We need a ceiling-hung four-axis delta robot that picks goods off one conveyor and lays them on another, turned to the right angle. It's for packers who run their own lines and pay for their own repairs, so we'd sell about 150 a year. Packs weigh up to 3 kg with the gripper and measure up to about 300 mm square. I want around 60 picks a minute, each a 50 mm lift and a 300 mm carry.

It hangs under the customer's frame from three M16 bolts, evenly spaced on a 740 mm circle. Above the mounting face there's 350 mm free in the middle, and elsewhere moving parts may rise 150 mm between the beams. Measured down from that face, the tool has to cover an 1,100 mm circle from 700 to 800 mm, and the middle 500 mm down to 1,000 mm for reaching into crates. It should turn half a turn each way at 1,800 degrees a second. Grippers fit an ISO 9409-1-31.5-4-M5 flange with a G1/8 vacuum port, fed by an 8 mm tube. Placing should repeat within 0.5 mm and about one degree. A snag can put 150 N sideways on the tool flange together with 16 N m of twist. Supply is 230 V, 4 kW at most, and the halls are damp, so electrical items need IP65. Keep it under 75 kg so that two people and a hoist can hang it.

Crashes will happen. I'd like it to give way rather than break, and a line fitter to have it running again in minutes. Wearing items should be small, cheap and quick to change, and nothing over the goods may need greasing. Price is upper middle: customers will pay for low upkeep, not for show.

---

**What the brief sets**

The hard corners are the rim of the 1,100 mm circle at 700 and 800 mm depth, a 3 kg pack moved there, and a tool snagged with 150 N and 16 N m. A 3 kg pack 300 mm square has an inertia of 3/12 × (0.3² + 0.3²) = 0.045 kg m². With 16 N m it reaches 1,800 deg/s (31.4 rad/s) in 0.09 s, so 16 N m is also enough for turning.

**1. Swinging arms, with every motor on the fixed plate**

Three carriages on upright rails would also move a delta platform, but the rails would hang beside the goods and need grease. I use three swinging arms at 120 degrees, with their shoulders on a 200 mm radius and 90 mm below the mounting face. The motors stand still, so no motor cable crosses a moving joint.

**2. Arms of 320 mm and rods of 750 mm**

- At the rim a rod stands asin(550/750) = 47 degrees askew. A 700 mm rod would stand at 52 degrees, past the 48 that the joints allow.
- An 850 mm rod would need its arm 54 degrees above level at the near rim, at 700 mm depth. Its elbow would then stand about 180 mm above the mounting face, past the 150 allowed. With 750 mm it stands about 110 mm above.
- The full circle is covered from 695 to 820 mm. At 820 the far arm points 98 degrees down, against a limit of 99.

**3. Shoulder drives: 1 kW servo and a 31:1 planetary gearbox**

- Need: the ball joints allow about 220 N of inertia force in the middle of the zone. With the rods 39 degrees from plumb, one arm takes 2/3 × 220 / tan 39° × 0.32 = 58 N m.
- Supply: 3.2 N m × 31 × 0.94 = 93 N m rated; the gearbox limits the peak to 143 N m. The rest accelerates the arm and rotor. A 10:1 stage would give about 31 N m rated, too little for arms that speed up or brake during most of each second.
- Speed: 3,000 rpm / 31 = 580 deg/s.
- The gearbox's own output bearings carry the arm, so it needs no outer support. Each motor has a brake, because the gears can be driven backwards and the platform would sink when power goes.

The upper arm is a 50 × 2 carbon tube bonded between 7075 ends. At peak torque its root sees 143 × 234/320 = 105 N m, or 30 MPa.

**4. Ball joints that come apart**

Closed rod ends don't tilt 47 degrees, and crossed pins would add bearings at twelve places. I use 12 mm steel balls in open acetal cups, drawn on by springs. They run dry, have no play and pop off in a crash.

- Two springs join each pair of rods at each end. Stretched 16.5 mm at 3.8 N/mm, with 20 N wound in, each pulls 83 N, so a joint gets 166 N.
- The cup's wall leans 17 degrees, so the ball climbs out at 1/tan 17° = 3.3 times the pull. Friction can raise this to an estimated 1,200 N.
- At 1,200 N the stud's 5.4 mm neck sees 1,200 × 7 / 15.5 = 542 MPa, against 600 for the tempered bar. By this sum the cup lets go first, but only by a tenth on an estimated friction, so the force must be measured, and the thread relief worked out, before release.
- The springs hook on wire stirrups that rock in small acetal saddles. No pin has to be driven out.

**5. Turning the tool from above**

A motor like the others on the platform would add 3.4 kg to a 3 kg payload, and a moving cable. A fourth servo therefore stands on top and turns the tool through a 10:1 gearbox, two cardan joints and a telescopic shaft.

- Speed is 3,000/10 rpm = 1,800 deg/s. The motor could give about 31 N m rated, so the drive limits it to 16.
- The shaft is three 15 mm chromed stainless tubes side by side. A slider on the middle tube runs on the outer two, and 16 N m puts up to 16 / cos 43.7° / 0.041 = 540 N on each. Dry PEEK bushes replace a greased spline.
- One pair of bushes sits in a sleeve that floats 0.3 mm each way along the tubes' pitch, so small pitch errors don't jam the slide.
- The stroke is 419 mm; the work zone uses about 395.
- The cardans tilt 43.7 degrees at the rim, within 45. Each journal then carries 16 / cos 43.7° / 0.0295 m = 750 N, or 12.5 MPa on an 8 × 7.5 mm dry bush rated at 140.

**6. Platform, spindle and vacuum**

The 7075 platform carries six balls and a hollow 420 spindle in two sealed 15 × 28 × 7 bearings, 21.5 mm apart. The snag load puts 150 × 47/21.5 = 328 N on the lower one. The tilted cardan adds 16 × tan 43.7° / 0.0215 = 711 N. The sum, 1,040 N, stands against 2.2 kN static. A wave spring takes out their play. Between the bearings a ring with two O-rings passes vacuum into the turning spindle.

**7. Plate, brackets and covers**

A 25 mm 6061 plate holds three dowelled brackets, which set the shoulders. Its M16 threads are 25 mm long. White or clear polycarbonate covers slide into a groove in each bracket and take one screw at the tip.

**8. Cables**

Each arm motor has a 9 mm power and a 7 mm encoder cable, which rise through a window in the plate and a split entry frame. The top motor's pair loops up beside it to the customer's frame. The plate has its own earth lead.

**Making, at 150 a year**

- Plate, brackets, arm ends, platform and slide clamps: cut from stock. Castings would need patterns and still need the same bores machined.
- Covers: vacuum formed, with 3 degrees of draft. 450 a year don't carry an injection mould of this size.
- Cover brackets: laser cut, one bend.
- Studs, cups, cup holders, spindle parts and cardan pins: turned. Studs and pins are then ground; only the pins get a hardened skin, and the studs keep the bar's temper.
- Stirrups and springs: wire.
- Bought: motors, gearboxes, carbon tube, bearings, bushes, entry frames, vacuum fitting and its elbow.

**Assembly**

1. Bond arms and rods in jigs that locate on the balls and cup seats.
2. Dowel and bolt the brackets to the plate.
3. Fit gearboxes, motors, entry frames and covers, then the arms.
4. Bolt down the top gearbox on its ring and add its motor.
5. Build the telescopic shaft and platform on the bench, with the vacuum elbow plugged in, push the keyed collar up on the gearbox shaft, and tighten its screw through the hole in the ring.
6. Seat the rods and hook the springs.
7. Set each shoulder encoder against a 6 mm gauge pin in the bracket.

**Service:** unhook the springs and lift the rod off. An M5 screw through the holder's back jacks the old cup out.

**Check against the brief**

- *1,100 mm circle, 700 to 800 mm:* met, 695 to 820.
- *Middle 500 mm down to 1,000 mm:* met, 580 across at 1,045.
- *60 picks a minute with 3 kg:* to be tested in the middle, where about 41 m/s² gives 0.62 s of motion. Missed at the rim, where the springs allow an estimated 15 m/s² and motion alone takes 1.03 s at full load. Before release, either the buyer agrees to fewer than 60 full packs a minute there, or the ball joints get stronger springs and stronger studs together, as the present necks bear only 600/542 = 1.1 times the let-go force. The model still has the present springs and studs.
- *Half a turn each way, 1,800 deg/s:* met, ±180 degrees at 300 rpm.
- *150 N with 16 N m:* the cups should hold within 890 mm across. At the rim they rely on a friction of 0.10. To be tested. Without it they let go, so this load too calls for the stronger springs and studs.
- *0.5 mm and one degree:* to be tested. I expect about 0.5 degrees of backlash, and the shaft winds up about 3.5 degrees at full torque, so the tool must settle before it places. The arm gearboxes' backlash has yet to be worked out at the tool.
- *Frame bolts, tool flange and vacuum port:* met: M16 at √(210² + 305²) = 370 mm radius, four M5 on 31.5 mm, G1/8. The straight fitting faces the gap between two cup holders, whose balls stand 34 mm apart; the 23 mm holders leave about 11 mm of that. A plug-in elbow therefore turns the 8 mm tube up before it gets there.
- *Height above the mounting face:* met, 35 + 52 + 37 + 185 = 309 mm of the 350 in the middle and about 115 mm at the elbows. The work zone takes an arm up to 34 degrees above level, and the controller stops it at 40, where it stands about 139 mm above the face. At 47 degrees it would rise to about 160 mm, past the 150 allowed.
- *Mass:* met, 65 kg against 75.
- *Supply:* 230 V met; 4 kW to be tested. The shoulder motors give 3 × 1 kW and axis 4 0.5 kW before losses, and short peaks are higher. Losses over 0.5 kW would pass the limit, so they have to be added up and the drives' power capped to suit.
- *IP65:* met by rating for motors and entry frames; plugs and gearboxes to be tested.
- *No greasing over the goods:* met for the dry joints and the sealed gearboxes and bearings. Not shown for the spindle's two O-rings, which need a dry-running rating or another seal.
- *Gives way in a crash, running again in minutes, wearing items quick to change:* to be tested. Even without friction, two cups let go at 2 × 166 × 3.3 = 1,100 N, or up to 350 N m on a gearbox limited to 143; it needs a slipping coupling or a proven emergency torque. The pressed cardan and slider bushes need a bench, so packers need a spare shaft. Wear life isn't worked out.
- *Price:* not costed.

The arms and telescope rely on the controller to stop short of their ends. The telescope has only 12 mm to spare at each end of the zone.

design.py (build123d, millimetres) builds the pieces and their assembly, and ends with product, the parts list, where each made piece names the folder of its shop programs. Its other words: bodies: what moves as one, the first standing still; joins: how the copies of a body hold; joints: a tree, each at 0 in the pose drawn; stops: copies that meet at the end of a range; loops: pins that close a linkage; couples: gears, screws, belts and cables; springs: their two ends; cables: drawn only; order: each copy with the way it comes from, and how far; show: about six seconds of the product at work; stands: false if it is held, hung or bolted down; mounted: what a wall, door or bench holds; carries: the load of its use; yearly: how many are made in a year; spec: the ratings, loads, sizes and flows of such a product; drives: what moves each axis; tools: tool points with their payload; unit: two parts of one bought reducer or screw. Part 1 of 3:

FILE: design.py
"""Four-axis delta picker with an 1100 mm envelope, hung from an overhead frame."""

import functools
from math import acos, asin, atan2, cos, degrees, hypot, pi, radians, sin, sqrt, tan

from build123d import *


# ---------------------------------------------------------------- skeleton
ARM_ANGLES = (90, 210, 330)
SHOULDER_R, SHOULDER_DROP = 200, 90
UPPER_ARM, FOREARM = 320, 750  # between joint centres
PAIR = 106  # between the two balls of a pair
PLATFORM_R = 50
FLANGE_DROP = 44.5  # ball plane to tool face
POSE, POSE_TURN = -3.7, -8
SHOULDER_RANGE = (-40, 99)  # at 40 above level an elbow stands 139 above the mounting face, where 150 is free
ARM_RATIO, WRIST_RATIO = 31, 10

# ---------------------------------------------------------------- threads and fits
PITCH = {3: 0.5, 4: 0.7, 5: 0.8, 6: 1, 8: 1.25, 10: 1.5, 12: 1.75, 16: 2}
CORE = {3: 2.5, 4: 3.3, 5: 4.2, 6: 5, 8: 6.8, 10: 8.5, 12: 10.2, 16: 14}
CLEAR = {3: 3.4, 4: 4.5, 5: 5.5, 6: 6.6, 8: 9, 10: 11}
SINK = {3: 6.72, 5: 11.2}  # heads of ISO 10642
G18, G18_PITCH, G18_CORE = 9.728, 0.907, 8.8  # G1/8, ISO 228
LEAD = 0.5  # lead-in chamfer
SLIP = 0.04  # off a pilot
BOND = 0.2  # glue gap on the diameter
PRESS = 0.05  # acetal in aluminium
TIGHT = 0.02  # metal in metal, pressed
LAND, VENT = 5, 2  # a bonded joint centres on a short land, and breathes through a hole that is sealed after the cure

# ---------------------------------------------------------------- base plate (x out along an arm, the lobe toward -y)
PLATE_T, DISC_R, OPENING = 25, 177.5, 90
LOBE_R, LOBE_LENGTH, FLANK_ANGLE = 77.5, 355, 35
CORNER_R, ROOT_R = 20, 15
MOUNT_HOLE = (210, -305)  # M16, to the frame
SPARE_MOUNTS = [(-340, 245), (340, 245)]  # M16
EYE_HOLE = (90, -47.5)  # M12, for lifting eyes
ENTRY_AT = (242, -199)
WINDOW, WINDOW_R = 42, 7  # under each entry frame
ENTRY_SIZE, ENTRY_SCREWS, GROMMET = (58, 72, 17), (28, 62), 21
ENTRY_RIB, ENTRY_POCKET = 1.5, 2
POWER_CABLE, ENCODER_CABLE, CABLE_BEND = 9, 7, 32
EARTH_AT, EARTH_CABLE, LUG_T, LUG_BARREL, LUG_WASHER_T = (195, -209.5), 4, 1, (7, 15), 0.6  # the plate's own earth, under cover 1

# ---------------------------------------------------------------- gearbox bracket (z along the shoulder axis from the arm's plane, y up)
BRACKET_FRONT, BRACKET_BACK, GUSSET_END = 32, 62, 117
BRACKET_TOP = SHOULDER_DROP - PLATE_T
GUSSET_T, GUSSET_NOSE = 20, 23
GUSSET_FOOT = BRACKET_TOP - GUSSET_NOSE - (GUSSET_END - BRACKET_BACK)
BRACKET_BOLTS = [(-60, 47.5), (60, 47.5), (-67.5, 97), (67.5, 97)]
BRACKET_DOWELS = [(-40, 47.5), (40, 47.5)]
BOLT_DEPTH, DOWEL_D, DOWEL_DEPTH = 21, 8, 12
BRACKET_EYE, BRACKET_LIP, FLANGE_RECESS = 72, 4, 120
GROOVE_W, GROOVE_DEPTH, GROOVE_END = 3.175, 4, 14  # takes the cover's edge
ZERO_PIN, ZERO_DEPTH, ZERO_R, ZERO_POSE = 6, 10, 51.5, 65  # a 6 x 32 gauge pin in this hole meets the hub's upper flank at 65 degrees down, where the encoder is set

# ---------------------------------------------------------------- gearboxes and motor
OUTPUT_FACE, OUTPUT_D, OUTPUT_PCD, OUTPUT_PILOT = 25, 63, 50, 31.5  # ISO 9409-1-50-7-M6 flange of a TP+ 010
HUB_DOWEL, HUB_DOWEL_DEPTH = 6, 7  # that flange's locating pin, in the place of an eighth screw
GEAR_SEAT, GEAR_PILOT, GEAR_FLANGE, GEAR_FLANGE_T, GEAR_PCD = 55, 90, 118, 7, 109
GEAR_BODY, GEAR_END = 95, 110
GEAR_SCREW_DEPTH = 11
RING_GEAR, SUN_1, SUN_2 = 72, 10.7, 24  # pitch diameters: stages of about 7.75 and 4
WRIST_FLANGE, WRIST_FLANGE_T, WRIST_PCD, WRIST_PILOT = 62, 6, 68, 60  # SP+ 060
WRIST_BODY, WRIST_HEIGHT, WRIST_SHAFT, WRIST_SHOULDER, WRIST_REACH = 59, 52, 16, 20, 48
KEY_W, KEY_L, KEY_SEAT, KEYWAY = 5, 22, 3, 2.3  # DIN 6885 key on the 16 shaft, and its depth in shaft and hub
WRIST_RING_GEAR, WRIST_SUN = 49.5, 5.5
ADAPTOR_D, ADAPTOR_NECK, ADAPTOR_PLATE = 68, 12, 25
ADAPTOR_H = ADAPTOR_NECK + ADAPTOR_PLATE
MOTOR_SQUARE, MOTOR_LENGTH, MOTOR_FLANGE_T = 70, 185, 9
MOTOR_PILOT, MOTOR_PCD, MOTOR_SHAFT, MOTOR_SHAFT_L = 60, 75, 14, 30  # the face of a 70 mm servo motor
SOCKET_AT, SOCKET_Z, PLUG_L, PLUG_GRIP = (48, 12), 150, 40, 8

# ---------------------------------------------------------------- adaptor ring
RING_D, RING_H, RING_SPIGOT, RING_PCD, RING_ANGLE = 134, 35, 4, 116, 15
RING_ROOM, RING_WEB, RING_PLAY = 80, 20, 0.14
RING_ACCESS = 11

# ---------------------------------------------------------------- motor cover (x along the lobe, rim at z = 0)
COVER_START, COVER_HALF, COVER_WALL = 58.5, 77, 2
COVER_DRAFT = 3  # lets the cover off its forming tool
GROOVE_R = round(COVER_HALF - BRACKET_TOP * tan(radians(COVER_DRAFT)) - COVER_WALL / 2, 1)
COVER_DEPTH = BRACKET_TOP + GROOVE_R + COVER_WALL / 2
BULGE_DEPTH, BULGE_FROM, BULGE_AT = 185, 145, 330
BULGE_SIDE, NOSE_FULLNESS = 30, 0.8
NOSE_ANGLES = (14, 28, 41, 53, 64, 73, 79, 83)
COVER_GAP, RIM_GAP, COVER_SCREW_DROP = 1, 0.5, 16
COVER_TIP = LOBE_LENGTH + COVER_HALF * sin(radians(NOSE_ANGLES[-1]))
TAB_T, TAB_W, TAB_TIP_R, TAB_FOOT, TAB_SCREWS = 1.9, 36, 8, 26, (16, 17)
CLINCH_HOLE, CLINCH_H = 8.7, 4  # the M6 clinch nut is the boss that the cover lies on
COVER_SLEEVE, COVER_HOLE, SLEEVE_PROUD = (6.2, 8), 8.2, 1  # a steel sleeve takes the screw's force off the plastic
COVER_PAD, PAD_SQUEEZE = (8, 12), 0.2  # and a rubber washer round it keeps the cover from rattling

# ---------------------------------------------------------------- upper arm (x along the tube, y up, z along the shoulder axis)
TUBE_D, TUBE_BORE, TUBE_FROM, TUBE_TO = 50, 46, 86, 307
SPIGOT_L, SPIGOT_BORE = 30, 38
HUB_D, HUB_NECK, HUB_FACE, HUB_PILOT_H = 66, 51, 5, 3
HUB_SWELL, HUB_SWELL_AT, HUB_HOLLOW = 85, 10, 40
RELIEF_TO, HEAD_SINK, HEAD_SINK_D = 30, 6.5, 11
BALL_DROP = 16
BALL_X = sqrt(UPPER_ARM**2 - BALL_DROP**2)
BAR = 58  # between the faces that carry a pair of studs
HEAD_L, HEAD_CROWN, HEAD_CHIN, HEAD_CHEEK, HEAD_BLEND = 21, 2, -11, -4, 4

# ---------------------------------------------------------------- ball joints and rods (z along the rod from the ball, x outward)
BALL_D, STUD_NECK, NECK_FILLET, NECK_FROM = 12, 5.4, 1.5, 17
BALL_SKEW = 48  # the rods stand 47 degrees askew at the rim of the work zone
STUD_COLLAR, STUD_COLLAR_L, STUD_FLATS, FLATS_FROM = 13, 8, 11, 1.5
STUD_THREAD, STUD_DEPTH, STUD_RELIEF, RELIEF_FILLET = 13, 15, (6.4, 2.5), 0.5
STUD_REACH = (PAIR - BAR) / 2
CUP_D, CUP_DEPTH, CUP_PLAY = 15, 7.6, 0.12
CUP_FLAT, CUP_FLOOR = 4, 1.5  # the floor is closed, for the jacking screw to push on
CUP_RIM_D, CUP_RIM = 17, 1.2
CUP_CAM, CUP_MOUTH = 17, 30  # degrees off the cup's axis, up to the ball's middle and beyond it
HOLDER_D, HOLDER_END_D, HOLDER_L, HOLDER_TAPER, HOLDER_TIP = 23, 19, 80, 50, 11
SCOOP_FROM, SCOOP_R = 20, 20
ROD_D, ROD_BORE, ROD_SEAT = 16, 13.5, 52
SUMP_D, SUMP_TO = 6, 43  # from the rod's socket down to the vent
STIRRUP_AT, STIRRUP_SEAT, STIRRUP_GROOVE = 45, 11, 3.175  # the springs keep the wire in its groove
HINGE_L, HINGE_W, HINGE_FLOOR, HINGE_LIP = 19, 7, 6, 0.5  # the wire rocks in a plastic saddle, whose ends centre it by its bends; it is renewed with cups and springs
WIRE, WIRE_BEND, STIRRUP_HALF, STIRRUP_LEG, STIRRUP_GAP = 3, 4, 13.6, 32, 7.6
ROLLER_D, ROLLER_W, ROLLER_ROOT, ROLLER_GROOVE, ROLLER_BORE = 7, 5, 5.5, 2, 2.9
SPRING_OFFSET, SPRING_D, SPRING_WIRE, SPRING_COILS = 7, 13, 1.8, 17
SPRING_TENSION = 20  # newtons, wound in; with 3.8 N/mm a spring pulls 83 N as fitted, and 60 N at the rim of the work zone
SPRING_SPAN = PAIR + 2 * (STIRRUP_SEAT - STIRRUP_LEG)
SPRING_L = SPRING_SPAN + ROLLER_ROOT + 2 * SPRING_WIRE  # over the hooks, each of which goes round its roller
SPRING_FREE = 2 * (SPRING_D - SPRING_WIRE) + (SPRING_COILS + 2) * SPRING_WIRE

# ---------------------------------------------------------------- platform (z = 0 in the plane of the balls)
BAR_T, BOSS_D, BOSS_BOTTOM, BOWL_ANGLE = 16, 40, -24.5, 30
BAY_R, BAY_W, BAY_CORNER = 24, 44, 12
POCKET_FROM, POCKET_TO, POCKET_W, POCKET_R = 23, 43, 44, 4.5
BEARING_BORE, BEARING_D, BEARING_W = 15, 28, 7  # 6902
INNER_LAND, OUTER_LAND, FLOOR_T = 17.8, 25.5, 2
WAVE_D, WAVE_T, WAVES, WAVE_FREE, WAVE_FITTED = (24, 27.6), 0.4, 4, 2.8, 2  # presses the upper, sliding outer ring down with 80 N, which takes the play out of both bearings
BEARING_FLOOR, BEARING_TOP = BOSS_BOTTOM + FLOOR_T, BAR_T / 2 - WAVE_FITTED
BEARING_Z = (BEARING_FLOOR, BEARING_TOP - BEARING_W)
SPACER_L, SPACER_RELIEF, AIR_HOLE = BEARING_Z[1] - BEARING_FLOOR - BEARING_W, (16, 8), 3
FEED_GAP, FEED_TIGHT = 0.5, 0.04  # the feed ring is pressed down on the lower outer ring, with sealing retainer, and stays clear of the upper one
FEED_L, FEED_BORE, FEED_HOLE, FEED_GROOVE, FEED_WAIST = SPACER_L - FEED_GAP, 18, 4, 4.5, 25
FEED_Z = BEARING_FLOOR + BEARING_W + FEED_L / 2
SEAL_AT, SEAL_BORE, SEAL_CORD, SEAL_ROOT, SEAL_W = 4.5, 17.5, 1.5, 20.4, 2  # O-rings in the feed ring, running on the spacer
RETAINER_D, RETAINER_BORE, RETAINER_T, RETAINER_PCD = 42, 22, 2, 34
# The vacuum tube is the user's: a plug-in elbow turns it up, and it is tied along a rod and its arm.
FITTING_D, FITTING_SINK = 14, (15, 3)  # sunk, so that this elbow stays at least 4 from the cup holders all over the work zone
SPOUT_D, SPOUT_AT, SPOUT_H = 14, 28, 22  # the elbow's upright half: outside, place along the fitting, and height over its axis
FLANGE_D, FLANGE_T, FLANGE_PCD, FLANGE_RECESS_D, FLANGE_RECESS_H = 40, 18, 31.5, 20, 4  # ISO 9409-1-31.5-4-M5
FLANGE_THREAD, FLANGE_DRILL, FLANGE_DOWEL, PORT_THREAD, PORT_DRILL = 7, 10, 5, 19.5, 22.2
FLANGE_CLOCK, SIDE_PORT_Z, SPINDLE_BORE = 22, 7.5, 5

# ---------------------------------------------------------------- cardan joints (centre at the origin, pins along x, base toward -z)
YOKE_W, YOKE_GAP, YOKE_T, YOKE_THROAT, YOKE_FILLET, EAR_CHAMFER = 37, 24, 16, 18, 4, 2
YOKE_BACK, YOKE_HUB, YOKE_FLATS = 24, 25, 26
YOKE_SPIGOT, YOKE_LAND = 15, 5  # into the middle tube, and down to the spindle's upper bearing
YOKE_NECK, YOKE_STEP = 21, 0.5  # the neck runs inside the retainer, and only its step bears on the inner ring
TONGUE_W, TONGUE_H, TONGUE_THREAD = 9, 7, 9.5  # the spindle's tongue is drawn tight into its yoke
SOCKET_L, SOCKET_R, SOCKET_DEPTH, SOCKET_GAP = 15.04, 1.7, 7, 0.5  # the gap under the yoke leaves the screw's force to the bearings' inner rings
CROSS_W, CROSS_T, CROSS_CORNER = 21.9, 14, 5
# Pin and block: one pin goes right through the cross, two stubs stand in notches at its middle, and one screw ties all three; the cross, not the screw, takes their bending.
PIN_D, PIN_PLAY, PIN_TIGHT, PIN_LEAD = 8, 0.02, 0.01, 0.3
PIN_FLATS, PIN_NOTCH, PIN_SLOT = 7, 8.4, (1.587, 1)  # the slot clocks the pin while it is pressed in
TIE_L, TIE_SINK, TIE_THREAD = 25, (5.8, 3.2), 7.5  # M3
CROSS_BORE, STUB_L = PIN_D - PIN_PLAY - PIN_TIGHT, (YOKE_W - PIN_FLATS) / 2
BUSH_D, BUSH_FLANGE, BUSH_FLANGE_T = 10, 15, 1
BUSH_OVER = 0.04  # bushes come oversize, outside and in, and close by so much in their H7 seats
CARDAN_TILT = 45

# ---------------------------------------------------------------- telescopic shaft (the shaft clamp and the top connector lie as the yokes do)
COUPLING_L, COLLAR_L, SLIT = 55, 16, 1.6
SAW_D, SAW_AT = 63, (24, -66)  # the long slit ends in the arc of its saw
PINCH_Y, PINCH_SEAT, PINCH_NOTCH = 12.5, 7, 11.1
PINCH_Z = COLLAR_L / 2 - COUPLING_L
CONNECTOR, CONNECTOR_L, CONNECTOR_CORNER, TUBE_SEAT, TUBE_SCREW_X = (76, 22), 41, 1.5, 20, 32
SLIDE_D, SLIDE_PITCH = 15, 20.5
SLIDE_STOCK, SLIDE_WALL, CHROME = 15.875, 2.4, 0.02  # drawn tube, ground under size by its black hard chrome
SLIDE_BORE = SLIDE_STOCK - 2 * SLIDE_WALL
PLUG_D, BOLT_HOLE = 10.9, 5.3  # a solid plug fills each tube where a clamp squeezes it
CLAMP_H, CLAMP_T, CLAMP_GAP, CLAMP_CORNER, CLAMP_LIP = 26, 12, 0.5, 3, 4
CLAMP_PANEL, CLAMP_STEP, CLAMP_GROOVE = 30, 1.5, (24, 3.175, 1)
GUIDE_W, GUIDE_BOTTOM = 56, -573  # from the plate top
GUIDE_COLLAR, GUIDE_ABOVE, GUIDE_BELOW = 24, 12, 6
WAIST_D, GUIDE_PLAY, GUIDE_MOUTH = 19, 0.1, 1.5  # the guide bush floats in its clamp, and its mouth clears the yoke's weld
SLIDER_W, SLIDER_H, SLIDER_BOLTS, SLIDER_ROOM, SPOT_D = 65, 32, 16, 2, 11.5  # the upper clamp
SADDLE_D, CAP_PLAY, CAP_LIP = 15.02, 0.2, 3.5  # the chromed middle tube drops into its saddle, and the cap presses it home
LINER_D, LINER_FLANGE, LINER_FLANGE_T, LINER_PLAY = 17, 23, 1, 0.07  # the slider's four bushes; pressed in, their bore is E10, 0.03 to 0.1 over the tube
FLOAT_D, FLOAT, FLOAT_PLAY, FLOAT_PROUD = 19, 0.3, 0.06, 0.05  # one pair sits in a sleeve that floats each way along the tubes' pitch, and is held square to it

# ---------------------------------------------------------------- the pose, worked out
ELBOW_U = SHOULDER_R + UPPER_ARM * cos(radians(POSE))
ELBOW_Z = -SHOULDER_DROP - UPPER_ARM * sin(radians(POSE))
PLATFORM_Z = ELBOW_Z - sqrt(FOREARM**2 - (ELBOW_U - PLATFORM_R) ** 2)
TOP = FLANGE_DROP - PLATFORM_Z  # plate top above the tool face
ARM_LEAD = degrees(asin(BALL_DROP / UPPER_ARM))  # the tube's axis lies so far above the line to the balls
SPINDLE_TOP = BEARING_TOP - SOCKET_GAP
UPPER_CARDAN = RING_H - WRIST_SHOULDER - COUPLING_L
LOWER_CARDAN = PLATFORM_Z + BEARING_TOP + YOKE_LAND + YOKE_BACK
CONNECTOR_Z = UPPER_CARDAN - CONNECTOR_L
OUTER_L = CONNECTOR_Z + TUBE_SEAT - GUIDE_BOTTOM
MIDDLE_BOTTOM = LOWER_CARDAN + YOKE_BACK
SLIDE_IN = GUIDE_BOTTOM - GUIDE_BELOW - MIDDLE_BOTTOM
MIDDLE_L = CONNECTOR_Z - SLIDER_ROOM - GUIDE_BOTTOM + GUIDE_BELOW
SLIDER_Z = MIDDLE_BOTTOM + MIDDLE_L - SLIDER_H / 2
GUIDE_Z = GUIDE_BOTTOM + CLAMP_H / 2
SLIDE_OUT = SLIDER_Z - SLIDER_H / 2 - LINER_FLANGE_T - (GUIDE_BOTTOM + CLAMP_H + GUIDE_ABOVE)

UP = (Align.CENTER, Align.CENTER, Align.MIN)
DOWN = (Align.CENTER, Align.CENTER, Align.MAX)
CUT = Mode.SUBTRACT
FLIP, QUARTER, ALONG_X = Rot(180, 0, 0), Rot(0, 0, 90), Rot(0, 90, 0)


# ================================================================ features
def polar(r, angle):
    return r * cos(radians(angle)), r * sin(radians(angle))


def circle_of(pcd, count, first=0):
    return [polar(pcd / 2, first + 360 * k / count) for k in range(count)]


def on_lobes(points):
    """The same points on each of the three lobes."""
    return [polar(hypot(x, y), degrees(atan2(y, x)) + a) for a in ARM_ANGLES for x, y in points]


def grid(size):
    return [(i * size[0] / 2, j * size[1] / 2) for i in (-1, 1) for j in (-1, 1)]


def turned(corners, mode=Mode.ADD):
    """Revolves a half section of (radius, z) about Z."""
    with BuildSketch(Plane.XZ) as half:
        Polygon(*corners, align=None)
    revolve(half.sketch, Axis.Z, mode=mode)


def sleeve(bore, outside, z0, z1, mode=Mode.ADD):
    turned([(bore / 2, z0), (outside / 2, z0), (outside / 2, z1), (bore / 2, z1)], mode)


def bore(d, depth, lead=LEAD):
    """A hole down from each place, with its lead-in."""
    Cylinder(d / 2, depth, align=DOWN, mode=CUT)
    if lead:
        Cone(d / 2, d / 2 + lead, lead, align=DOWN, mode=CUT)


def core_depth(size, depth):
    return depth + 3 * PITCH[size]


def tapped(size, depth, drilled=None):
    """A blind thread, and the tap drill's hole under it."""
    bore(size, depth, 0)
    bore(CORE[size], drilled or core_depth(size, depth), 0)


def countersunk(size, depth):
    bore(CLEAR[size], depth, (SINK[size] - CLEAR[size]) / 2)


# ================================================================ base
def plate_outline():
    normal = polar(1, 180 + FLANK_ANGLE)
    reach = SHOULDER_R * normal[0] - LOBE_LENGTH * normal[1] + LOBE_R
    flank = lambda along: (reach * normal[0] - along * normal[1], reach * normal[1] + along * normal[0])
    tangent = (SHOULDER_R + LOBE_R * normal[0], -LOBE_LENGTH + LOBE_R * normal[1])
    with BuildSketch() as lobe:
        with BuildLine():
            Polyline(tangent, flank(0), (0, -BRACKET_FRONT), (SHOULDER_R + LOBE_R, -BRACKET_FRONT), (SHOULDER_R + LOBE_R, -LOBE_LENGTH))
            ThreePointArc((SHOULDER_R + LOBE_R, -LOBE_LENGTH), (SHOULDER_R, -LOBE_LENGTH - LOBE_R), tangent)
        make_face()
        fillet(lobe.vertices().group_by(Axis.Y)[-1].sort_by(Axis.X)[-1], CORNER_R)
    with BuildSketch() as outline:
        Circle(DISC_R)
        with PolarLocations(0, 3, ARM_ANGLES[0]):
            add(lobe.sketch)
        roots = lambda: [v for v in outline.vertices() if abs(hypot(v.X, v.Y) - DISC_R) < 1e-4]
        phase = lambda v: (degrees(atan2(v.Y, v.X)) - ARM_ANGLES[0] + 60) % 120 - 60
        notches = [v for v in roots() if abs(phase(v) + degrees(asin(BRACKET_FRONT / DISC_R))) < 0.01]
        fillet(notches, CORNER_R)
        fillet([v for v in roots() if phase(v) > 10], ROOT_R)
    return outline.sketch


PLATE_BOLTS = on_lobes([(SHOULDER_R + x, -z) for x, z in BRACKET_BOLTS])
PLATE_DOWELS = on_lobes([(SHOULDER_R + x, -z) for x, z in BRACKET_DOWELS])
PLATE_MOUNTS = on_lobes([MOUNT_HOLE]) + SPARE_MOUNTS
PLATE_EYES = on_lobes([EYE_HOLE])
PLATE_ENTRY = on_lobes([(ENTRY_AT[0] + x, ENTRY_AT[1] + y) for x, y in grid(ENTRY_SCREWS)])
TAB_FACE = COVER_TIP - COVER_WALL - CLINCH_H
PLATE_TABS = on_lobes([(SHOULDER_R + s * TAB_SCREWS[0] / 2, TAB_SCREWS[1] - TAB_FACE) for s in (-1, 1)])
PLATE_EARTH = on_lobes([EARTH_AT])[0]
RING_BOLTS = circle_of(RING_PCD, 4, RING_ANGLE)
SMALL_DEPTH, RING_BOLT_DEPTH = 10, 16  # threads in the plate


def make_base_plate():
    with BuildPart() as plate:
        extrude(plate_outline(), -PLATE_T)
        bore(OPENING, PLATE_T)
        with BuildSketch():
            with PolarLocations(0, 3, ARM_ANGLES[0]), Locations(ENTRY_AT):
                RectangleRounded(WINDOW, WINDOW, WINDOW_R)
        extrude(amount=-PLATE_T, mode=CUT)
        for places, d in ((PLATE_BOLTS, CLEAR[10]), (PLATE_DOWELS, DOWEL_D), (PLATE_MOUNTS, 16), (PLATE_EYES, 12)):
            with Locations(*places):
                bore(d, PLATE_T, 0)
        with Locations(*RING_BOLTS):
            tapped(6, RING_BOLT_DEPTH)
        with Locations(*PLATE_ENTRY):
            tapped(4, SMALL_DEPTH)
        with Locations(*[Pos(x, y, -PLATE_T) * FLIP for x, y in [*PLATE_TABS, PLATE_EARTH]]):
            tapped(5, SMALL_DEPTH)
    return plate.part


def u_outline(r, top):
    """Round below, straight up to the plate."""
    with BuildSketch() as shape:
        with BuildLine():
            Polyline((-r, 0), (-r, top), (r, top), (r, 0))
            ThreePointArc((r, 0), (0, -r), (-r, 0))
        make_face()
    return shape.sketch


def hub_radius(x):
    """The arm hub's slim cone, and the flanks that run along it."""
    return HUB_NECK / 2 + HUB_SLOPE * (TUBE_FROM - x)


GEAR_SCREWS = circle_of(GEAR_PCD, 8)
HUB_SLOPE = (HUB_D - HUB_NECK) / 2 / TUBE_FROM
ZERO_OFFSET = hub_radius(0) / hypot(1, HUB_SLOPE) + ZERO_PIN / 2  # from the shoulder axis to the pin's centre, square to the flank
ZERO_AT = polar(ZERO_R, degrees(asin(ZERO_OFFSET / ZERO_R) - atan2(HUB_SLOPE, 1)) + ARM_LEAD - ZERO_POSE)


def make_gearbox_bracket():
    with BuildPart() as bracket:
        extrude(Pos(0, 0, BRACKET_FRONT) * u_outline(LOBE_R, BRACKET_TOP), GUSSET_END - BRACKET_FRONT, dir=(0, 0, 1))
        fillet(bracket.edges().group_by(Axis.Z)[0].sort_by(Axis.Y)[:-1], CORNER_R)
        with BuildSketch(Plane.YZ):
            Polygon((-LOBE_R - 1, BRACKET_BACK), (GUSSET_FOOT, BRACKET_BACK), (BRACKET_TOP - GUSSET_NOSE, GUSSET_END), (-LOBE_R - 1, GUSSET_END), align=None)
        extrude(amount=LOBE_R + 1, both=True, mode=CUT)
        with Locations((0, 0, BRACKET_BACK)):
            Box(2 * (LOBE_R - GUSSET_T), 2 * LOBE_R, GUSSET_END, align=UP, mode=CUT)
        with Locations((0, 0, GEAR_SEAT)):
            Cylinder(FLANGE_RECESS / 2, GUSSET_END, align=UP, mode=CUT)
            bore(GEAR_PILOT, GEAR_SEAT - BRACKET_FRONT - BRACKET_LIP)
            bore(BRACKET_EYE, GEAR_SEAT, 0)
            with Locations(*GEAR_SCREWS):
                tapped(5, GEAR_SCREW_DEPTH)
        with BuildSketch(Plane.XY.offset(BRACKET_BACK)):
            with BuildLine(mode=Mode.PRIVATE) as track:
                CenterArc((0, 0), GROOVE_R, 180 + GROOVE_END, 180 - 2 * GROOVE_END)
            SlotArc(track.wire(), GROOVE_W)
        extrude(amount=-GROOVE_DEPTH, mode=CUT)
        with Locations(*[Pos(x, BRACKET_TOP, z) * Rot(-90, 0, 0) for x, z in BRACKET_BOLTS]):
            tapped(10, BOLT_DEPTH)
        with Locations(*[Pos(x, BRACKET_TOP, z) * Rot(-90, 0, 0) for x, z in BRACKET_DOWELS]):
            bore(DOWEL_D, DOWEL_DEPTH)
        with Locations(Pos(*ZERO_AT, BRACKET_FRONT) * FLIP):
            bore(ZERO_PIN, ZERO_DEPTH, 0.3)
    return bracket.part


WRIST_SCREWS = circle_of(WRIST_PCD, 4, RING_ANGLE)
RING_PORT = Rot(0, 0, POSE_TURN) * Pos(PINCH_Y, RING_D / 2, UPPER_CARDAN - PINCH_Z) * Rot(-90, 0, 0)


def ring_section():
    spigot, seat = (OPENING - RING_PLAY) / 2, WRIST_PILOT / 2
    outside = [(spigot - LEAD, -RING_SPIGOT), (spigot, LEAD - RING_SPIGOT), (spigot, 0), (RING_D / 2 - LEAD, 0), (RING_D / 2, LEAD), (RING_D / 2, RING_H - LEAD), (RING_D / 2 - LEAD, RING_H)]
    inside = [(RING_ROOM / 2, -RING_SPIGOT), (RING_ROOM / 2, RING_H - RING_WEB), (seat, RING_H - RING_WEB), (seat, RING_H - LEAD), (seat + LEAD, RING_H)]
    return outside, inside


def make_adaptor_ring():
    outside, inside = ring_section()
    with BuildPart() as ring:
        turned(outside + inside[::-1])
        with Locations((0, 0, RING_H)):
            with Locations(*RING_BOLTS):
                bore(CLEAR[6], RING_H, 0)
            with Locations(*WRIST_SCREWS):
                tapped(5, GEAR_SCREW_DEPTH)
        with Locations(RING_PORT):
            bore(RING_ACCESS, RING_D / 4, 0)
    return ring.part


def cover_rows(wall, start):
    """(x, half width, straight side, depth) from the bracket over the bulge to the nose."""
    half, rows, steps = COVER_HALF - wall, [], 20
    for k in range(steps + 1):
        x = start + (LOBE_LENGTH - start) * k / steps
        t = min(max((x - BULGE_FROM) / (BULGE_AT - BULGE_FROM), 0), 1)
        swell, rise = t * t * (3 - 2 * t), BULGE_DEPTH - COVER_DEPTH
        slope = 6 * t * (1 - t) * rise / (BULGE_AT - BULGE_FROM)
        rows.append((x, half, BRACKET_TOP + (BULGE_SIDE - BRACKET_TOP) * swell, COVER_DEPTH + rise * swell - wall * hypot(1, slope)))
    for angle in map(radians, NOSE_ANGLES):
        share = cos(angle) ** NOSE_FULLNESS
        rows.append((LOBE_LENGTH + half * sin(angle), half * cos(angle), BULGE_SIDE * share, (BULGE_DEPTH - wall) * share))
    return rows


def cover_section(x, half, side, depth, rim):
    """A U across the lobe: drafted sides and an elliptic keel."""
    lean = tan(radians(COVER_DRAFT))
    wall = [(half - lean * d, -d) for d in (-rim + (side + rim) * k / 3 for k in range(3))]
    keel = [((half - lean * side) * cos(t), -side - (depth - side) * sin(t)) for t in (pi * k / 16 for k in range(9))]
    points = wall + keel + [(-y, z) for y, z in (wall + keel)[-2::-1]]
    curve = Edge.make_spline([(x, y, z) for y, z in points], parameters=list(range(len(points))))
    return Face(Wire([curve, Edge.make_line(curve @ 1, curve @ 0)]))


@functools.cache
def cover_body(wall=0, start=COVER_START, rim=-RIM_GAP):
    with BuildPart() as body:
        loft([cover_section(*row, rim) for row in cover_rows(wall, start)])
    return body.part


def cover_trim():
    """The cover's edge along the gusset, as (x, z)."""
    back, end = BRACKET_BACK + COVER_GAP, GUSSET_END + COVER_GAP
    tongue = BRACKET_TOP + GROOVE_R * sin(radians(GROOVE_END)) + GROOVE_W
    return [(end, 0), (end, -GUSSET_NOSE - COVER_GAP), (back, -GUSSET_NOSE - COVER_GAP - end + back), (back, -tongue), (COVER_START, -tongue - back + COVER_START)]


def make_motor_cover():
    edge = cover_trim()
    with BuildPart() as cover:
        add(cover_body())
        add(cover_body(COVER_WALL, COVER_START - 1, 1), mode=CUT)
        with BuildSketch(Plane.XZ):
            Polygon((edge[0][0], 5), *edge[1:], (COVER_START - 5, edge[-1][1] - 5), (COVER_START - 5, 5), align=None)
        extrude(amount=LOBE_R + 5, both=True, mode=CUT)
        with Locations(Pos(COVER_TIP + 1, 0, -COVER_SCREW_DROP) * Rot(0, 90, 0)):
            bore(COVER_HOLE, 3 * COVER_WALL, 0)
    return cover.part


def tab_outline():
    """The triangle that hangs from the plate, as (y, z)."""
    with BuildSketch() as shape:
        with BuildLine():
            Line((-TAB_W / 2, -2 * TAB_T), (TAB_W / 2, -2 * TAB_T))
            CenterArc((0, -COVER_SCREW_DROP), TAB_TIP_R, 0, 360)
        make_hull()
    return shape.sketch


def make_cover_bracket():
    with BuildPart() as bracket:
        with BuildSketch(Plane.XZ):
            with Locations((-2 * TAB_T, -2 * TAB_T)):
                Circle(2 * TAB_T)
                Circle(TAB_T, mode=CUT)
                Rectangle(2 * TAB_T, 2 * TAB_T, align=Align.MIN, mode=Mode.INTERSECT)
            with Locations((-TAB_FOOT, -TAB_T)):
                Rectangle(TAB_FOOT - 2 * TAB_T, TAB_T, align=Align.MIN)
        extrude(amount=TAB_W / 2, both=True)
        extrude(Plane.YZ * tab_outline(), TAB_T, dir=(-1, 0, 0))
        with Locations(*[(-TAB_SCREWS[1], s * TAB_SCREWS[0] / 2) for s in (-1, 1)]):
            bore(CLEAR[5], TAB_T, 0)
        with Locations(Pos(0, 0, -COVER_SCREW_DROP) * Rot(0, 90, 0)):
            bore(CLINCH_HOLE, TAB_T, 0)
    return bracket.part


# ================================================================ upper arm
*HUB_SCREWS, HUB_DOWEL_AT = circle_of(OUTPUT_PCD, 8, 22.5)
HUB_VENT_AT = (HUB_HOLLOW + 2 * VENT, 0)


def hub_outline():
    with BuildSketch() as shape:
        with BuildLine():
            Polyline((0, hub_radius(0)), (TUBE_FROM, HUB_NECK / 2), (TUBE_FROM, -HUB_NECK / 2), (0, -hub_radius(0)))
            ThreePointArc((0, -hub_radius(0)), (-HUB_D / 2, 0), (0, hub_radius(0)))
        make_face()
    return shape.sketch


def spigot_section(start, way):
    """The glued spigot, from the tube's end into it, as (radius, x)."""
    r, land = (TUBE_BORE - BOND) / 2, (TUBE_BORE - SLIP) / 2
    return [(land, start), (land, start + way * LAND), (r, start + way * (LAND + LEAD)), (r, start + way * (SPIGOT_L - 1)), (r - 1, start + way * SPIGOT_L)]


def make_arm_hub():
    with BuildPart() as hub:
        extrude(Pos(0, 0, OUTPUT_FACE) * hub_outline(), OUTPUT_FACE, dir=(0, 0, -1))
        with BuildSketch():
            Polygon((-HUB_D, 0), (TUBE_FROM + 1, 0), (TUBE_FROM + 1, HUB_NECK / 2 + 0.2), (TUBE_FROM, HUB_NECK / 2 + 0.2), (HUB_SWELL_AT, HUB_SWELL / 2), (-HUB_D, HUB_SWELL / 2), align=None)
        revolve(axis=Axis.X, mode=Mode.INTERSECT)
        with BuildSketch():
            Polygon((0, 0), (TUBE_FROM, 0), (TUBE_FROM, HUB_NECK / 2), (0, hub_radius(0)), align=None)
        revolve(axis=Axis((0, 0, 0), (-1, 0, 0)), revolution_arc=180)
        with BuildSketch():
            Polygon((TUBE_FROM, 0), *[(x, r) for r, x in spigot_section(TUBE_FROM, 1)], (TUBE_FROM + SPIGOT_L, 0), align=None)
        revolve(axis=Axis.X)
        with Locations(Pos(TUBE_FROM + SPIGOT_L, 0, 0) * ALONG_X):
            bore(SPIGOT_BORE, TUBE_FROM + SPIGOT_L - HUB_HOLLOW, 0)
        with Locations((RELIEF_TO, 0, HUB_FACE)):
            Box(HUB_SWELL, HUB_SWELL, HUB_D, align=(Align.MAX, Align.CENTER, Align.MAX), mode=CUT)
        pilot = (OUTPUT_PILOT - SLIP) / 2
        turned([(0, OUTPUT_FACE), (pilot, OUTPUT_FACE), (pilot, OUTPUT_FACE + HUB_PILOT_H - LEAD), (pilot - LEAD, OUTPUT_FACE + HUB_PILOT_H), (0, OUTPUT_FACE + HUB_PILOT_H)])
        with Locations(*[Pos(x, y, HUB_FACE) * FLIP for x, y in HUB_SCREWS]):
            bore(CLEAR[6], OUTPUT_FACE, 0)
            bore(HEAD_SINK_D, HEAD_SINK, 0)
        with Locations((*HUB_DOWEL_AT, OUTPUT_FACE)):
            bore(HUB_DOWEL - TIGHT, HUB_DOWEL_DEPTH, 0.3)
        with Locations((*HUB_VENT_AT, OUTPUT_FACE)):
            bore(VENT, OUTPUT_FACE, 0)
    return hub.part


def make_arm_tube():
    with BuildPart() as tube:
        sleeve(TUBE_BORE, TUBE_D, 0, TUBE_TO - TUBE_FROM)
    return tube.part


def head_outline():
    """The elbow head seen along the tube, as (z, y): round above, flaring to the stud faces."""
    r, cheek = TUBE_D / 2, (BAR / 2, HEAD_CHEEK)
    tangent = polar(r, degrees(atan2(cheek[1], cheek[0]) + acos(r / hypot(*cheek))))
    with BuildSketch() as shape:
        with BuildLine():
            Polyline(tangent, cheek, (BAR / 2, -r), (-BAR / 2, -r), (-cheek[0], cheek[1]), (-tangent[0], tangent[1]))
            ThreePointArc((-tangent[0], tangent[1]), (0, r), tangent)
        make_face()
    return shape.sketch


def head_side():
    """The elbow head's slope and chin, as (x, y)."""
    return [(HEAD_CROWN, TUBE_D / 2), (HEAD_L, HEAD_CHIN), (HEAD_L - HEAD_CROWN, -TUBE_D / 2)]


STUD_AT = (BALL_X - TUBE_TO, -BALL_DROP)
HEAD_SEATS = [Pos(*STUD_AT, -BAR / 2) * FLIP, Pos(*STUD_AT, BAR / 2)]


def make_elbow_head():
    with BuildPart() as head:
        extrude(Plane.ZY * head_outline(), HEAD_L, dir=(1, 0, 0))
        with BuildSketch():
            Polygon(*head_side()[::-1], (HEAD_CROWN, TUBE_D), (2 * HEAD_L, TUBE_D), (2 * HEAD_L, -TUBE_D / 2), align=None)
        extrude(amount=BAR, both=True, mode=CUT)
        fillet(head.edges().filter_by(Axis.Z).sort_by(Axis.X)[-2:], HEAD_BLEND)
        with BuildSketch():
            Polygon((0, 0), *[(x, r) for r, x in spigot_section(0, -1)], (-SPIGOT_L, 0), align=None)
        revolve(axis=Axis.X)
        with Locations(Pos(-SPIGOT_L, 0, 0) * Rot(0, -90, 0)):
            bore(SPIGOT_BORE, SPIGOT_L, 0)
        with Locations(*HEAD_SEATS):
            tapped(8, STUD_DEPTH)
    return head.part


# ================================================================ ball joints and rods
def stud_section():
    """From the thread's tip to the ball's neck."""
    root, relief = STUD_RELIEF[0] / 2, STUD_RELIEF[1]
    screw = [(root, -STUD_THREAD), (4, 4 - root - STUD_THREAD), (4, -relief), (root, -relief), (root, 0)]
    return screw + [(STUD_COLLAR / 2, 0), (STUD_COLLAR / 2, STUD_COLLAR_L), (STUD_NECK / 2, NECK_FROM)]


def make_ball_stud():
    with BuildPart() as stud:
        turned([(0, -STUD_THREAD), *stud_section(), (STUD_NECK / 2, STUD_REACH), (0, STUD_REACH)])
        roots = stud.edges().filter_by(GeomType.CIRCLE).filter_by_position(Axis.Z, -STUD_RELIEF[1], 0)
        fillet(roots.group_by(SortBy.RADIUS)[0], RELIEF_FILLET)
        with Locations((0, 0, STUD_REACH)):
            Sphere(BALL_D / 2)
        fillet(stud.edges().filter_by(GeomType.CIRCLE).filter_by_position(Axis.Z, NECK_FROM + 1, STUD_REACH - BALL_D / 3), NECK_FILLET)
        with Locations(*[(0, s * (STUD_FLATS + STUD_COLLAR) / 2, FLATS_FROM) for s in (-1, 1)]):
            Box(STUD_COLLAR, STUD_COLLAR, NECK_FROM - FLATS_FROM, align=UP, mode=CUT)
    return stud.part


def holder_section():
    r, socket, land = HOLDER_D / 2, (ROD_D + BOND) / 2, (ROD_D + SLIP) / 2
    inside = [(socket + LEAD, HOLDER_L), (socket, HOLDER_L - LEAD), (socket, ROD_SEAT + LAND + LEAD), (land, ROD_SEAT + LAND), (land, ROD_SEAT)]
    return [(r, -HOLDER_TIP - 1), (r, HOLDER_TAPER), (HOLDER_END_D / 2, HOLDER_L)], inside


def holder_tip():
    """The round end seen into the cup, as (y, z)."""
    with BuildSketch() as shape:
        with BuildLine():
            Polyline((HOLDER_TIP, 0), (HOLDER_D / 2 + 1, SCOOP_FROM), (HOLDER_D / 2 + 1, HOLDER_L), (-HOLDER_D / 2 - 1, HOLDER_L), (-HOLDER_D / 2 - 1, SCOOP_FROM), (-HOLDER_TIP, 0))
            ThreePointArc((-HOLDER_TIP, 0), (0, -HOLDER_TIP), (HOLDER_TIP, 0))
        make_face()
    return shape.sketch


def hinge_outline(over=0):
    """The saddle and its pocket, with x along the wire."""
    with BuildSketch() as shape:
        SlotOverall(HINGE_L + over, HINGE_W + over)
    return shape.sketch


HINGE_POCKET = Pos(HINGE_FLOOR, 0, STIRRUP_AT) * Plane.YZ.location
HINGE_H, HINGE_GROOVE = STIRRUP_SEAT + HINGE_LIP - HINGE_FLOOR, STIRRUP_SEAT - WIRE / 2 - HINGE_FLOOR


def make_cup_holder():
    outside, inside = holder_section()
    with BuildPart() as holder:
        turned([(0, outside[0][1]), *outside, *inside, (0, ROD_SEAT)])
        extrude(Plane.YZ * holder_tip(), HOLDER_D, both=True, mode=Mode.INTERSECT)
        with BuildSketch(Plane.XZ):
            with Locations((-SCOOP_R, SCOOP_FROM)):
                Circle(SCOOP_R)
                Rectangle(2 * SCOOP_R, 2 * SCOOP_FROM, align=(Align.CENTER, Align.MAX))
        extrude(amount=HOLDER_D, both=True, mode=CUT)
        extrude(HINGE_POCKET * hinge_outline(), HOLDER_D / 2, mode=CUT)
        with Locations(Rot(0, -90, 0)):
            bore(CUP_D, CUP_DEPTH, 0.3)
            bore(5, HOLDER_D, 0)  # M5, jacks a worn cup out
        with Locations((0, 0, ROD_SEAT)):
            bore(SUMP_D, ROD_SEAT - SUMP_TO, 0)
        with Locations(Pos(HOLDER_D / 2, 0, STIRRUP_AT) * ALONG_X):
            bore(VENT, HOLDER_D / 2, 0)
    return holder.part


def make_hinge_saddle():
    with BuildPart() as saddle:
        extrude(hinge_outline(PRESS), HINGE_H)
        chamfer(saddle.edges().group_by(Axis.Z)[0], 0.3)
        with BuildSketch(Plane.YZ):
            with Locations((0, HINGE_GROOVE + HINGE_H / 2)):
                SlotOverall(HINGE_H, STIRRUP_GROOVE, rotation=90)
        extrude(amount=HINGE_L, both=True, mode=CUT)
    return saddle.part


def cup_section():
    r = (CUP_D + PRESS) / 2
    return [(CUP_RIM_D / 2, CUP_RIM), (CUP_RIM_D / 2, 0), (r, 0), (r, LEAD - CUP_DEPTH), (r - LEAD, -CUP_DEPTH)]


def cup_mouth():
    """From the rim down to where the cone meets the socket's sphere."""
    r = (BALL_D + CUP_PLAY) / 2
    middle = r / cos(radians(CUP_CAM))
    return [(middle + CUP_RIM * tan(radians(CUP_MOUTH)), CUP_RIM), (middle, 0), polar(r, -CUP_CAM)]


def make_bearing_cup():
    mouth, r = cup_mouth(), (BALL_D + CUP_PLAY) / 2
    with BuildPart() as cup:
        turned([(0, CUP_RIM), *cup_section(), (0, -CUP_DEPTH)])
        with BuildSketch(Plane.XZ):
            with BuildLine():
                Polyline((0, -r), (0, CUP_RIM), *mouth)
                RadiusArc(mouth[-1], (0, -r), r)
            make_face()
        revolve(axis=Axis.Z, mode=CUT)
        bore(CUP_FLAT, CUP_DEPTH - CUP_FLOOR, 0)
    return cup.part


def make_rod():
    with BuildPart() as rod:
        sleeve(ROD_BORE, ROD_D, ROD_SEAT, FOREARM - ROD_SEAT)
    return rod.part


def stirrup_corners():
    half = [(-STIRRUP_LEG, STIRRUP_GAP / 2), (-STIRRUP_LEG, STIRRUP_HALF), (0, STIRRUP_HALF)]
    return half + [(x, -y) for x, y in half[::-1]]


def make_stirrup():
    with BuildPart() as stirrup:
        with BuildLine() as path:
            FilletPolyline(*stirrup_corners(), radius=WIRE_BEND)
        with BuildSketch(Plane(origin=stirrup_corners()[0], z_dir=(0, 1, 0))):
            Circle(WIRE / 2)
        sweep(path=path.wire())
    return stirrup.part


def roller_section():
    r, w, groove = ROLLER_D / 2, ROLLER_W / 2, ROLLER_GROOVE / 2
    return [(r, -w), (r, -groove), (ROLLER_ROOT / 2, -groove), (ROLLER_ROOT / 2, groove), (r, groove), (r, w)]


def make_hinge_roller():
    with BuildPart() as roller:
        turned([(ROLLER_BORE / 2, -ROLLER_W / 2), *roller_section(), (ROLLER_BORE / 2, ROLLER_W / 2)])
    return roller.part


def make_tension_spring():
    r = SPRING_D / 2
    with BuildPart() as spring:
        sleeve(SPRING_D - 2 * SPRING_WIRE, SPRING_D, 1.5 * r, SPRING_L - 1.5 * r)
        with Locations((0, 0, r), (0, 0, SPRING_L - r)):
            Torus(r - SPRING_WIRE / 2, SPRING_WIRE / 2, rotation=(90, 0, 0))
    return spring.part


# ================================================================ platform
FITTING_ANGLE = 270
RETAINER_SCREWS = circle_of(RETAINER_PCD, 3, ARM_ANGLES[0])
RETAINER_DEPTH = 7
FITTING_DEPTH = BAY_R - FITTING_SINK[1] - BEARING_D / 2


def platform_outline():
    inner, outer = PLATFORM_R - BAR_T / 2, PLATFORM_R + BAR_T / 2
    with BuildSketch() as shape:
        Polygon(*on_lobes([(inner, -BAR / 2), (outer, -BAR / 2), (outer, BAR / 2), (inner, BAR / 2)]), align=None)
        with PolarLocations(BAY_R + PLATFORM_R / 2, 3, FITTING_ANGLE):
            RectangleRounded(PLATFORM_R, BAY_W, BAY_CORNER, mode=CUT)
    return shape.sketch


def platform_pocket():
    with BuildSketch() as pocket:
        Polygon((POCKET_FROM, 0), (POCKET_TO, -POCKET_W / 2), (POCKET_TO, POCKET_W / 2), align=None)
        fillet(pocket.vertices(), POCKET_R)
    return pocket.sketch


BOWL_R = BOSS_D / 2 + (-BAR_T / 2 - BOSS_BOTTOM) / tan(radians(BOWL_ANGLE))
STUD_SEATS = [Rot(0, 0, a) * Pos(PLATFORM_R, s * BAR / 2, 0) * Rot(-90 * s, 0, 0) for a in ARM_ANGLES for s in (1, -1)]
FITTING_SEAT = Rot(0, 0, FITTING_ANGLE) * Pos(BAY_R - FITTING_SINK[1], 0, FEED_Z) * ALONG_X


def make_platform():
    with BuildPart() as platform:
        extrude(Pos(0, 0, BAR_T / 2) * platform_outline(), BAR_T / 2 - BOSS_BOTTOM, dir=(0, 0, -1))
        turned([(BOSS_D / 2, BOSS_BOTTOM), (2 * PLATFORM_R, BOSS_BOTTOM), (2 * PLATFORM_R, -BAR_T / 2), (BOWL_R, -BAR_T / 2)], CUT)
        for angle in ARM_ANGLES:
            extrude(Rot(0, 0, angle) * platform_pocket(), -BOSS_BOTTOM, both=True, mode=CUT)
        with Locations((0, 0, BAR_T / 2)):
            bore(BEARING_D, BAR_T / 2 - BEARING_FLOOR)
            bore(OUTER_LAND, BAR_T / 2 - BOSS_BOTTOM, 0)
            with Locations(*RETAINER_SCREWS):
                tapped(3, RETAINER_DEPTH)
        with Locations(*STUD_SEATS):
            tapped(8, STUD_DEPTH)
        with Locations(FITTING_SEAT):
            Cylinder(FITTING_SINK[0] / 2, FITTING_SINK[1], align=UP, mode=CUT)
            bore(G18, BEARING_D / 2, 0)
    return platform.part


FLANGE_SCREWS = circle_of(FLANGE_PCD, 4, FLANGE_CLOCK)
FLANGE_DOWEL_AT = polar(FLANGE_PCD / 2, FLANGE_CLOCK + 135)
SIDE_PORT = Rot(0, 0, FLANGE_CLOCK + 225) * Pos(FLANGE_D / 2, 0, SIDE_PORT_Z - FLANGE_DROP) * ALONG_X
SIDE_PORT_DEPTH, SIDE_PORT_DRILL = 8, 17  # a second outlet, drilled into the port and plugged with thread sealant


def spindle_section():
    """Up to the top of the boss that the tongue is milled from."""
    r, flange, top, end = BEARING_BORE / 2, FLANGE_D / 2, FLANGE_T - FLANGE_DROP, SPINDLE_TOP + TONGUE_H
    return [(flange - LEAD, -FLANGE_DROP), (flange, LEAD - FLANGE_DROP), (flange, top - LEAD), (flange - LEAD, top), (INNER_LAND / 2, top), (INNER_LAND / 2, BEARING_FLOOR), (r, BEARING_FLOOR), (r, end - LEAD), (r - LEAD, end)]


SPINDLE_BORE_DEPTH = FLANGE_DROP + FEED_Z + AIR_HOLE / 2

def make_spindle():
    with BuildPart() as spindle:
        turned([(0, -FLANGE_DROP), *spindle_section(), (0, SPINDLE_TOP + TONGUE_H)])
        with Locations(*[(s * (TONGUE_W + TIGHT + BEARING_BORE) / 2, 0, SPINDLE_TOP) for s in (-1, 1)]):
            Box(BEARING_BORE, BEARING_BORE, TONGUE_H, align=UP, mode=CUT)
        with Locations((0, 0, SPINDLE_TOP + TONGUE_H)):
            tapped(5, TONGUE_THREAD)
        with Locations(Pos(0, 0, -FLANGE_DROP) * FLIP):
            bore(FLANGE_RECESS_D, FLANGE_RECESS_H)
            bore(G18, PORT_THREAD, 0)
            bore(G18_CORE, PORT_DRILL, 0)
            bore(SPINDLE_BORE, SPINDLE_BORE_DEPTH, 0)
        with Locations(*[Pos(x, y, -FLANGE_DROP) * FLIP for x, y in FLANGE_SCREWS]):
            tapped(5, FLANGE_THREAD, FLANGE_DRILL)
        with Locations(Pos(*FLANGE_DOWEL_AT, -FLANGE_DROP) * FLIP):
            bore(FLANGE_DOWEL, FLANGE_DRILL, 0.3)
        with Locations(Pos(BEARING_BORE / 2, 0, FEED_Z) * ALONG_X):
            bore(AIR_HOLE, BEARING_BORE, 0)
        with Locations(SIDE_PORT):
            tapped(5, SIDE_PORT_DEPTH, SIDE_PORT_DRILL)
    return spindle.part


def feed_ring_section():
    r, land, inside, end = (BEARING_D + FEED_TIGHT) / 2, OUTER_LAND / 2, FEED_BORE / 2, FEED_L / 2
    return [(r - 0.3, -end), (r, 0.3 - end), (r, end - 0.3), (r - 0.3, end)], [(land, end), (land, end - LEAD), (inside + LEAD, end - LEAD), (inside, end - 2 * LEAD)]


FEED_GROOVES = [(SEAL_AT, SEAL_W), (0, FEED_GROOVE), (-SEAL_AT, SEAL_W)]


def make_feed_ring():
    outside, mouth = feed_ring_section()
    with BuildPart() as ring:
        turned(outside + mouth + [(r, -z) for r, z in mouth[::-1]])
        sleeve(FEED_WAIST, 2 * BEARING_D, -FEED_GROOVE / 2, FEED_GROOVE / 2, CUT)
        for z, width in FEED_GROOVES:
            sleeve(BEARING_BORE, SEAL_ROOT, z - width / 2, z + width / 2, CUT)
        with Locations(Pos(BEARING_D / 2, 0, 0) * ALONG_X):
            bore(FEED_HOLE, BEARING_D, 0)
    return ring.part


def make_bearing_retainer():
    with BuildPart() as retainer:
        sleeve(RETAINER_BORE, RETAINER_D, 0, RETAINER_T)
        with Locations(*[(x, y, RETAINER_T) for x, y in RETAINER_SCREWS]):
            countersunk(3, RETAINER_T)
    return retainer.part


def spacer_section():
    r, inside, end = INNER_LAND / 2, (BEARING_BORE + SLIP) / 2, SPACER_L / 2
    return [(r - 0.3, -end), (r, 0.6 - end), (r, end - 0.6), (r - 0.3, end)], [(inside + 0.2, end), (inside, end - 0.2)]


def make_spindle_spacer():
    """Lies between the inner rings; its relief lets the air round the spindle."""
    outside, mouth = spacer_section()
    with BuildPart() as spacer:
        turned(outside + mouth + [(r, -z) for r, z in mouth[::-1]])
        Cylinder(SPACER_RELIEF[0] / 2, SPACER_RELIEF[1], mode=CUT)
        with Locations(Pos(INNER_LAND / 2, 0, 0) * ALONG_X):
            bore(AIR_HOLE, INNER_LAND, 0)
    return spacer.part


# ================================================================ cardan joints and telescopic shaft
def ear_section(over=0):
    """The outside of the ears, and the chamfer that lets their tips pass the facing fork."""
    r, top = YOKE_W / 2, YOKE_T / 2
    return [(r, top - EAR_CHAMFER), (r - EAR_CHAMFER - over, top + over)]


def fork():
    """Cuts two round-ended ears with their bush seats from a blank."""
    with BuildSketch(Plane.XZ) as between:
        with Locations((0, -YOKE_THROAT)):
            Rectangle(YOKE_GAP, YOKE_W, align=(Align.CENTER, Align.MIN))
        fillet(between.vertices().group_by(Axis.Y)[0], YOKE_FILLET)
    extrude(between.sketch, YOKE_W, both=True, mode=CUT)
    with BuildSketch(Plane.YZ) as beside:
        with Locations((0, -YOKE_THROAT)):
            Rectangle(2 * YOKE_W, YOKE_W, align=(Align.CENTER, Align.MIN))
        Circle(YOKE_T / 2, mode=CUT)
        Rectangle(YOKE_T, YOKE_THROAT, align=(Align.CENTER, Align.MAX), mode=CUT)
        fillet(beside.vertices().group_by(Axis.Y)[0].sort_by(Axis.X)[1:3], YOKE_FILLET)
    extrude(beside.sketch, YOKE_W, both=True, mode=CUT)
    Cylinder(BUSH_D / 2, 2 * YOKE_W, rotation=(0, 90, 0), mode=CUT)


def yoke_section(stem, length, lead=0):
    """From the stem's end over the hub and its cone."""
    r, end = stem / 2, -YOKE_BACK - length
    start = [(r - lead, end), (r, end + lead)] if lead else [(r, end)]
    return [*start, (r, -YOKE_BACK), (YOKE_HUB / 2, -YOKE_BACK), (YOKE_W / 2, (YOKE_W - YOKE_HUB) / 2 - YOKE_BACK)]


def fork_blank(section):
    ears = ear_section(1)
    turned([(0, section[0][1]), *section, *ears, (0, ears[-1][1])])


def yoke_flats():
    Box(2 * YOKE_W, YOKE_FLATS, 4 * YOKE_W, mode=Mode.INTERSECT)


def make_cardan_yoke():
    with BuildPart() as yoke:
        fork_blank(yoke_section(PLUG_D, YOKE_SPIGOT, LEAD))
        fork()
        yoke_flats()
    return yoke.part


def socket_outline():
    with BuildSketch() as shape:
        RectangleRounded(SOCKET_L, TONGUE_W, SOCKET_R)
    return shape.sketch


def make_spindle_yoke():
    with BuildPart() as yoke:
        fork_blank(yoke_section(YOKE_NECK, YOKE_LAND))
        sleeve(INNER_LAND, YOKE_HUB, -YOKE_BACK - YOKE_LAND, YOKE_STEP - YOKE_BACK - YOKE_LAND, CUT)
        fork()
        yoke_flats()
        extrude(Pos(0, 0, -YOKE_BACK - YOKE_LAND) * socket_outline(), SOCKET_DEPTH, mode=CUT)
        with Locations((0, 0, -YOKE_THROAT)):
            countersunk(5, YOKE_BACK)
    return yoke.part


def cross_outline():
    with BuildSketch() as shape:
        Rectangle(CROSS_W, CROSS_W)
        chamfer(shape.vertices(), CROSS_CORNER)
    return shape.sketch


CROSS_MOUTHS = [Rot(0, 0, a) * Pos(CROSS_W / 2, 0, 0) * ALONG_X for a in (0, 90, 180, 270)]


def make_cardan_cross():
    with BuildPart() as cross:
        extrude(cross_outline(), CROSS_T / 2, both=True)
        with Locations(*CROSS_MOUTHS):
            bore(CROSS_BORE, CROSS_W / 2, PIN_LEAD)
    return cross.part


def pin_section(start, end):
    r = (PIN_D - PIN_PLAY) / 2
    return [(r - PIN_LEAD, start), (r, start + PIN_LEAD), (r, end - PIN_LEAD), (r - PIN_LEAD, end)]


def pin_blank(start, end):
    turned([(0, start), *pin_section(start, end), (0, end)])


PIN_HOLE = Pos(0, -PIN_FLATS / 2, 0) * Rot(90, 0, 0)


def make_cardan_pin():
    """Notches and hole lie at its middle, where the torque doesn't bend it."""
    with BuildPart() as pin:
        pin_blank(-YOKE_W / 2, YOKE_W / 2)
        with Locations(*[(0, s * (PIN_FLATS + PIN_D) / 2, 0) for s in (-1, 1)]):
            Box(PIN_D, PIN_D, PIN_NOTCH, mode=CUT)
        with Locations(PIN_HOLE):
            bore(CLEAR[3], PIN_FLATS, 0)
        with Locations((0, 0, YOKE_W / 2)):
            Box(PIN_D, *PIN_SLOT, align=DOWN, mode=CUT)
    return pin.part


def make_cardan_stub():
    with BuildPart() as stub:
        pin_blank(0, STUB_L)
        with Locations((0, 0, STUB_L)):
            bore(CLEAR[3], STUB_L, 0)
            bore(*TIE_SINK, 0)
    return stub.part


def make_tapped_stub():
    with BuildPart() as stub:
        pin_blank(0, STUB_L)
        with Locations(FLIP):
            tapped(3, TIE_THREAD)
    return stub.part


PINCH = Pos(PINCH_SEAT, PINCH_Y, PINCH_Z) * ALONG_X


def coupling_section():
    return [(YOKE_W / 2 - LEAD, -COUPLING_L), (YOKE_W / 2, LEAD - COUPLING_L)]
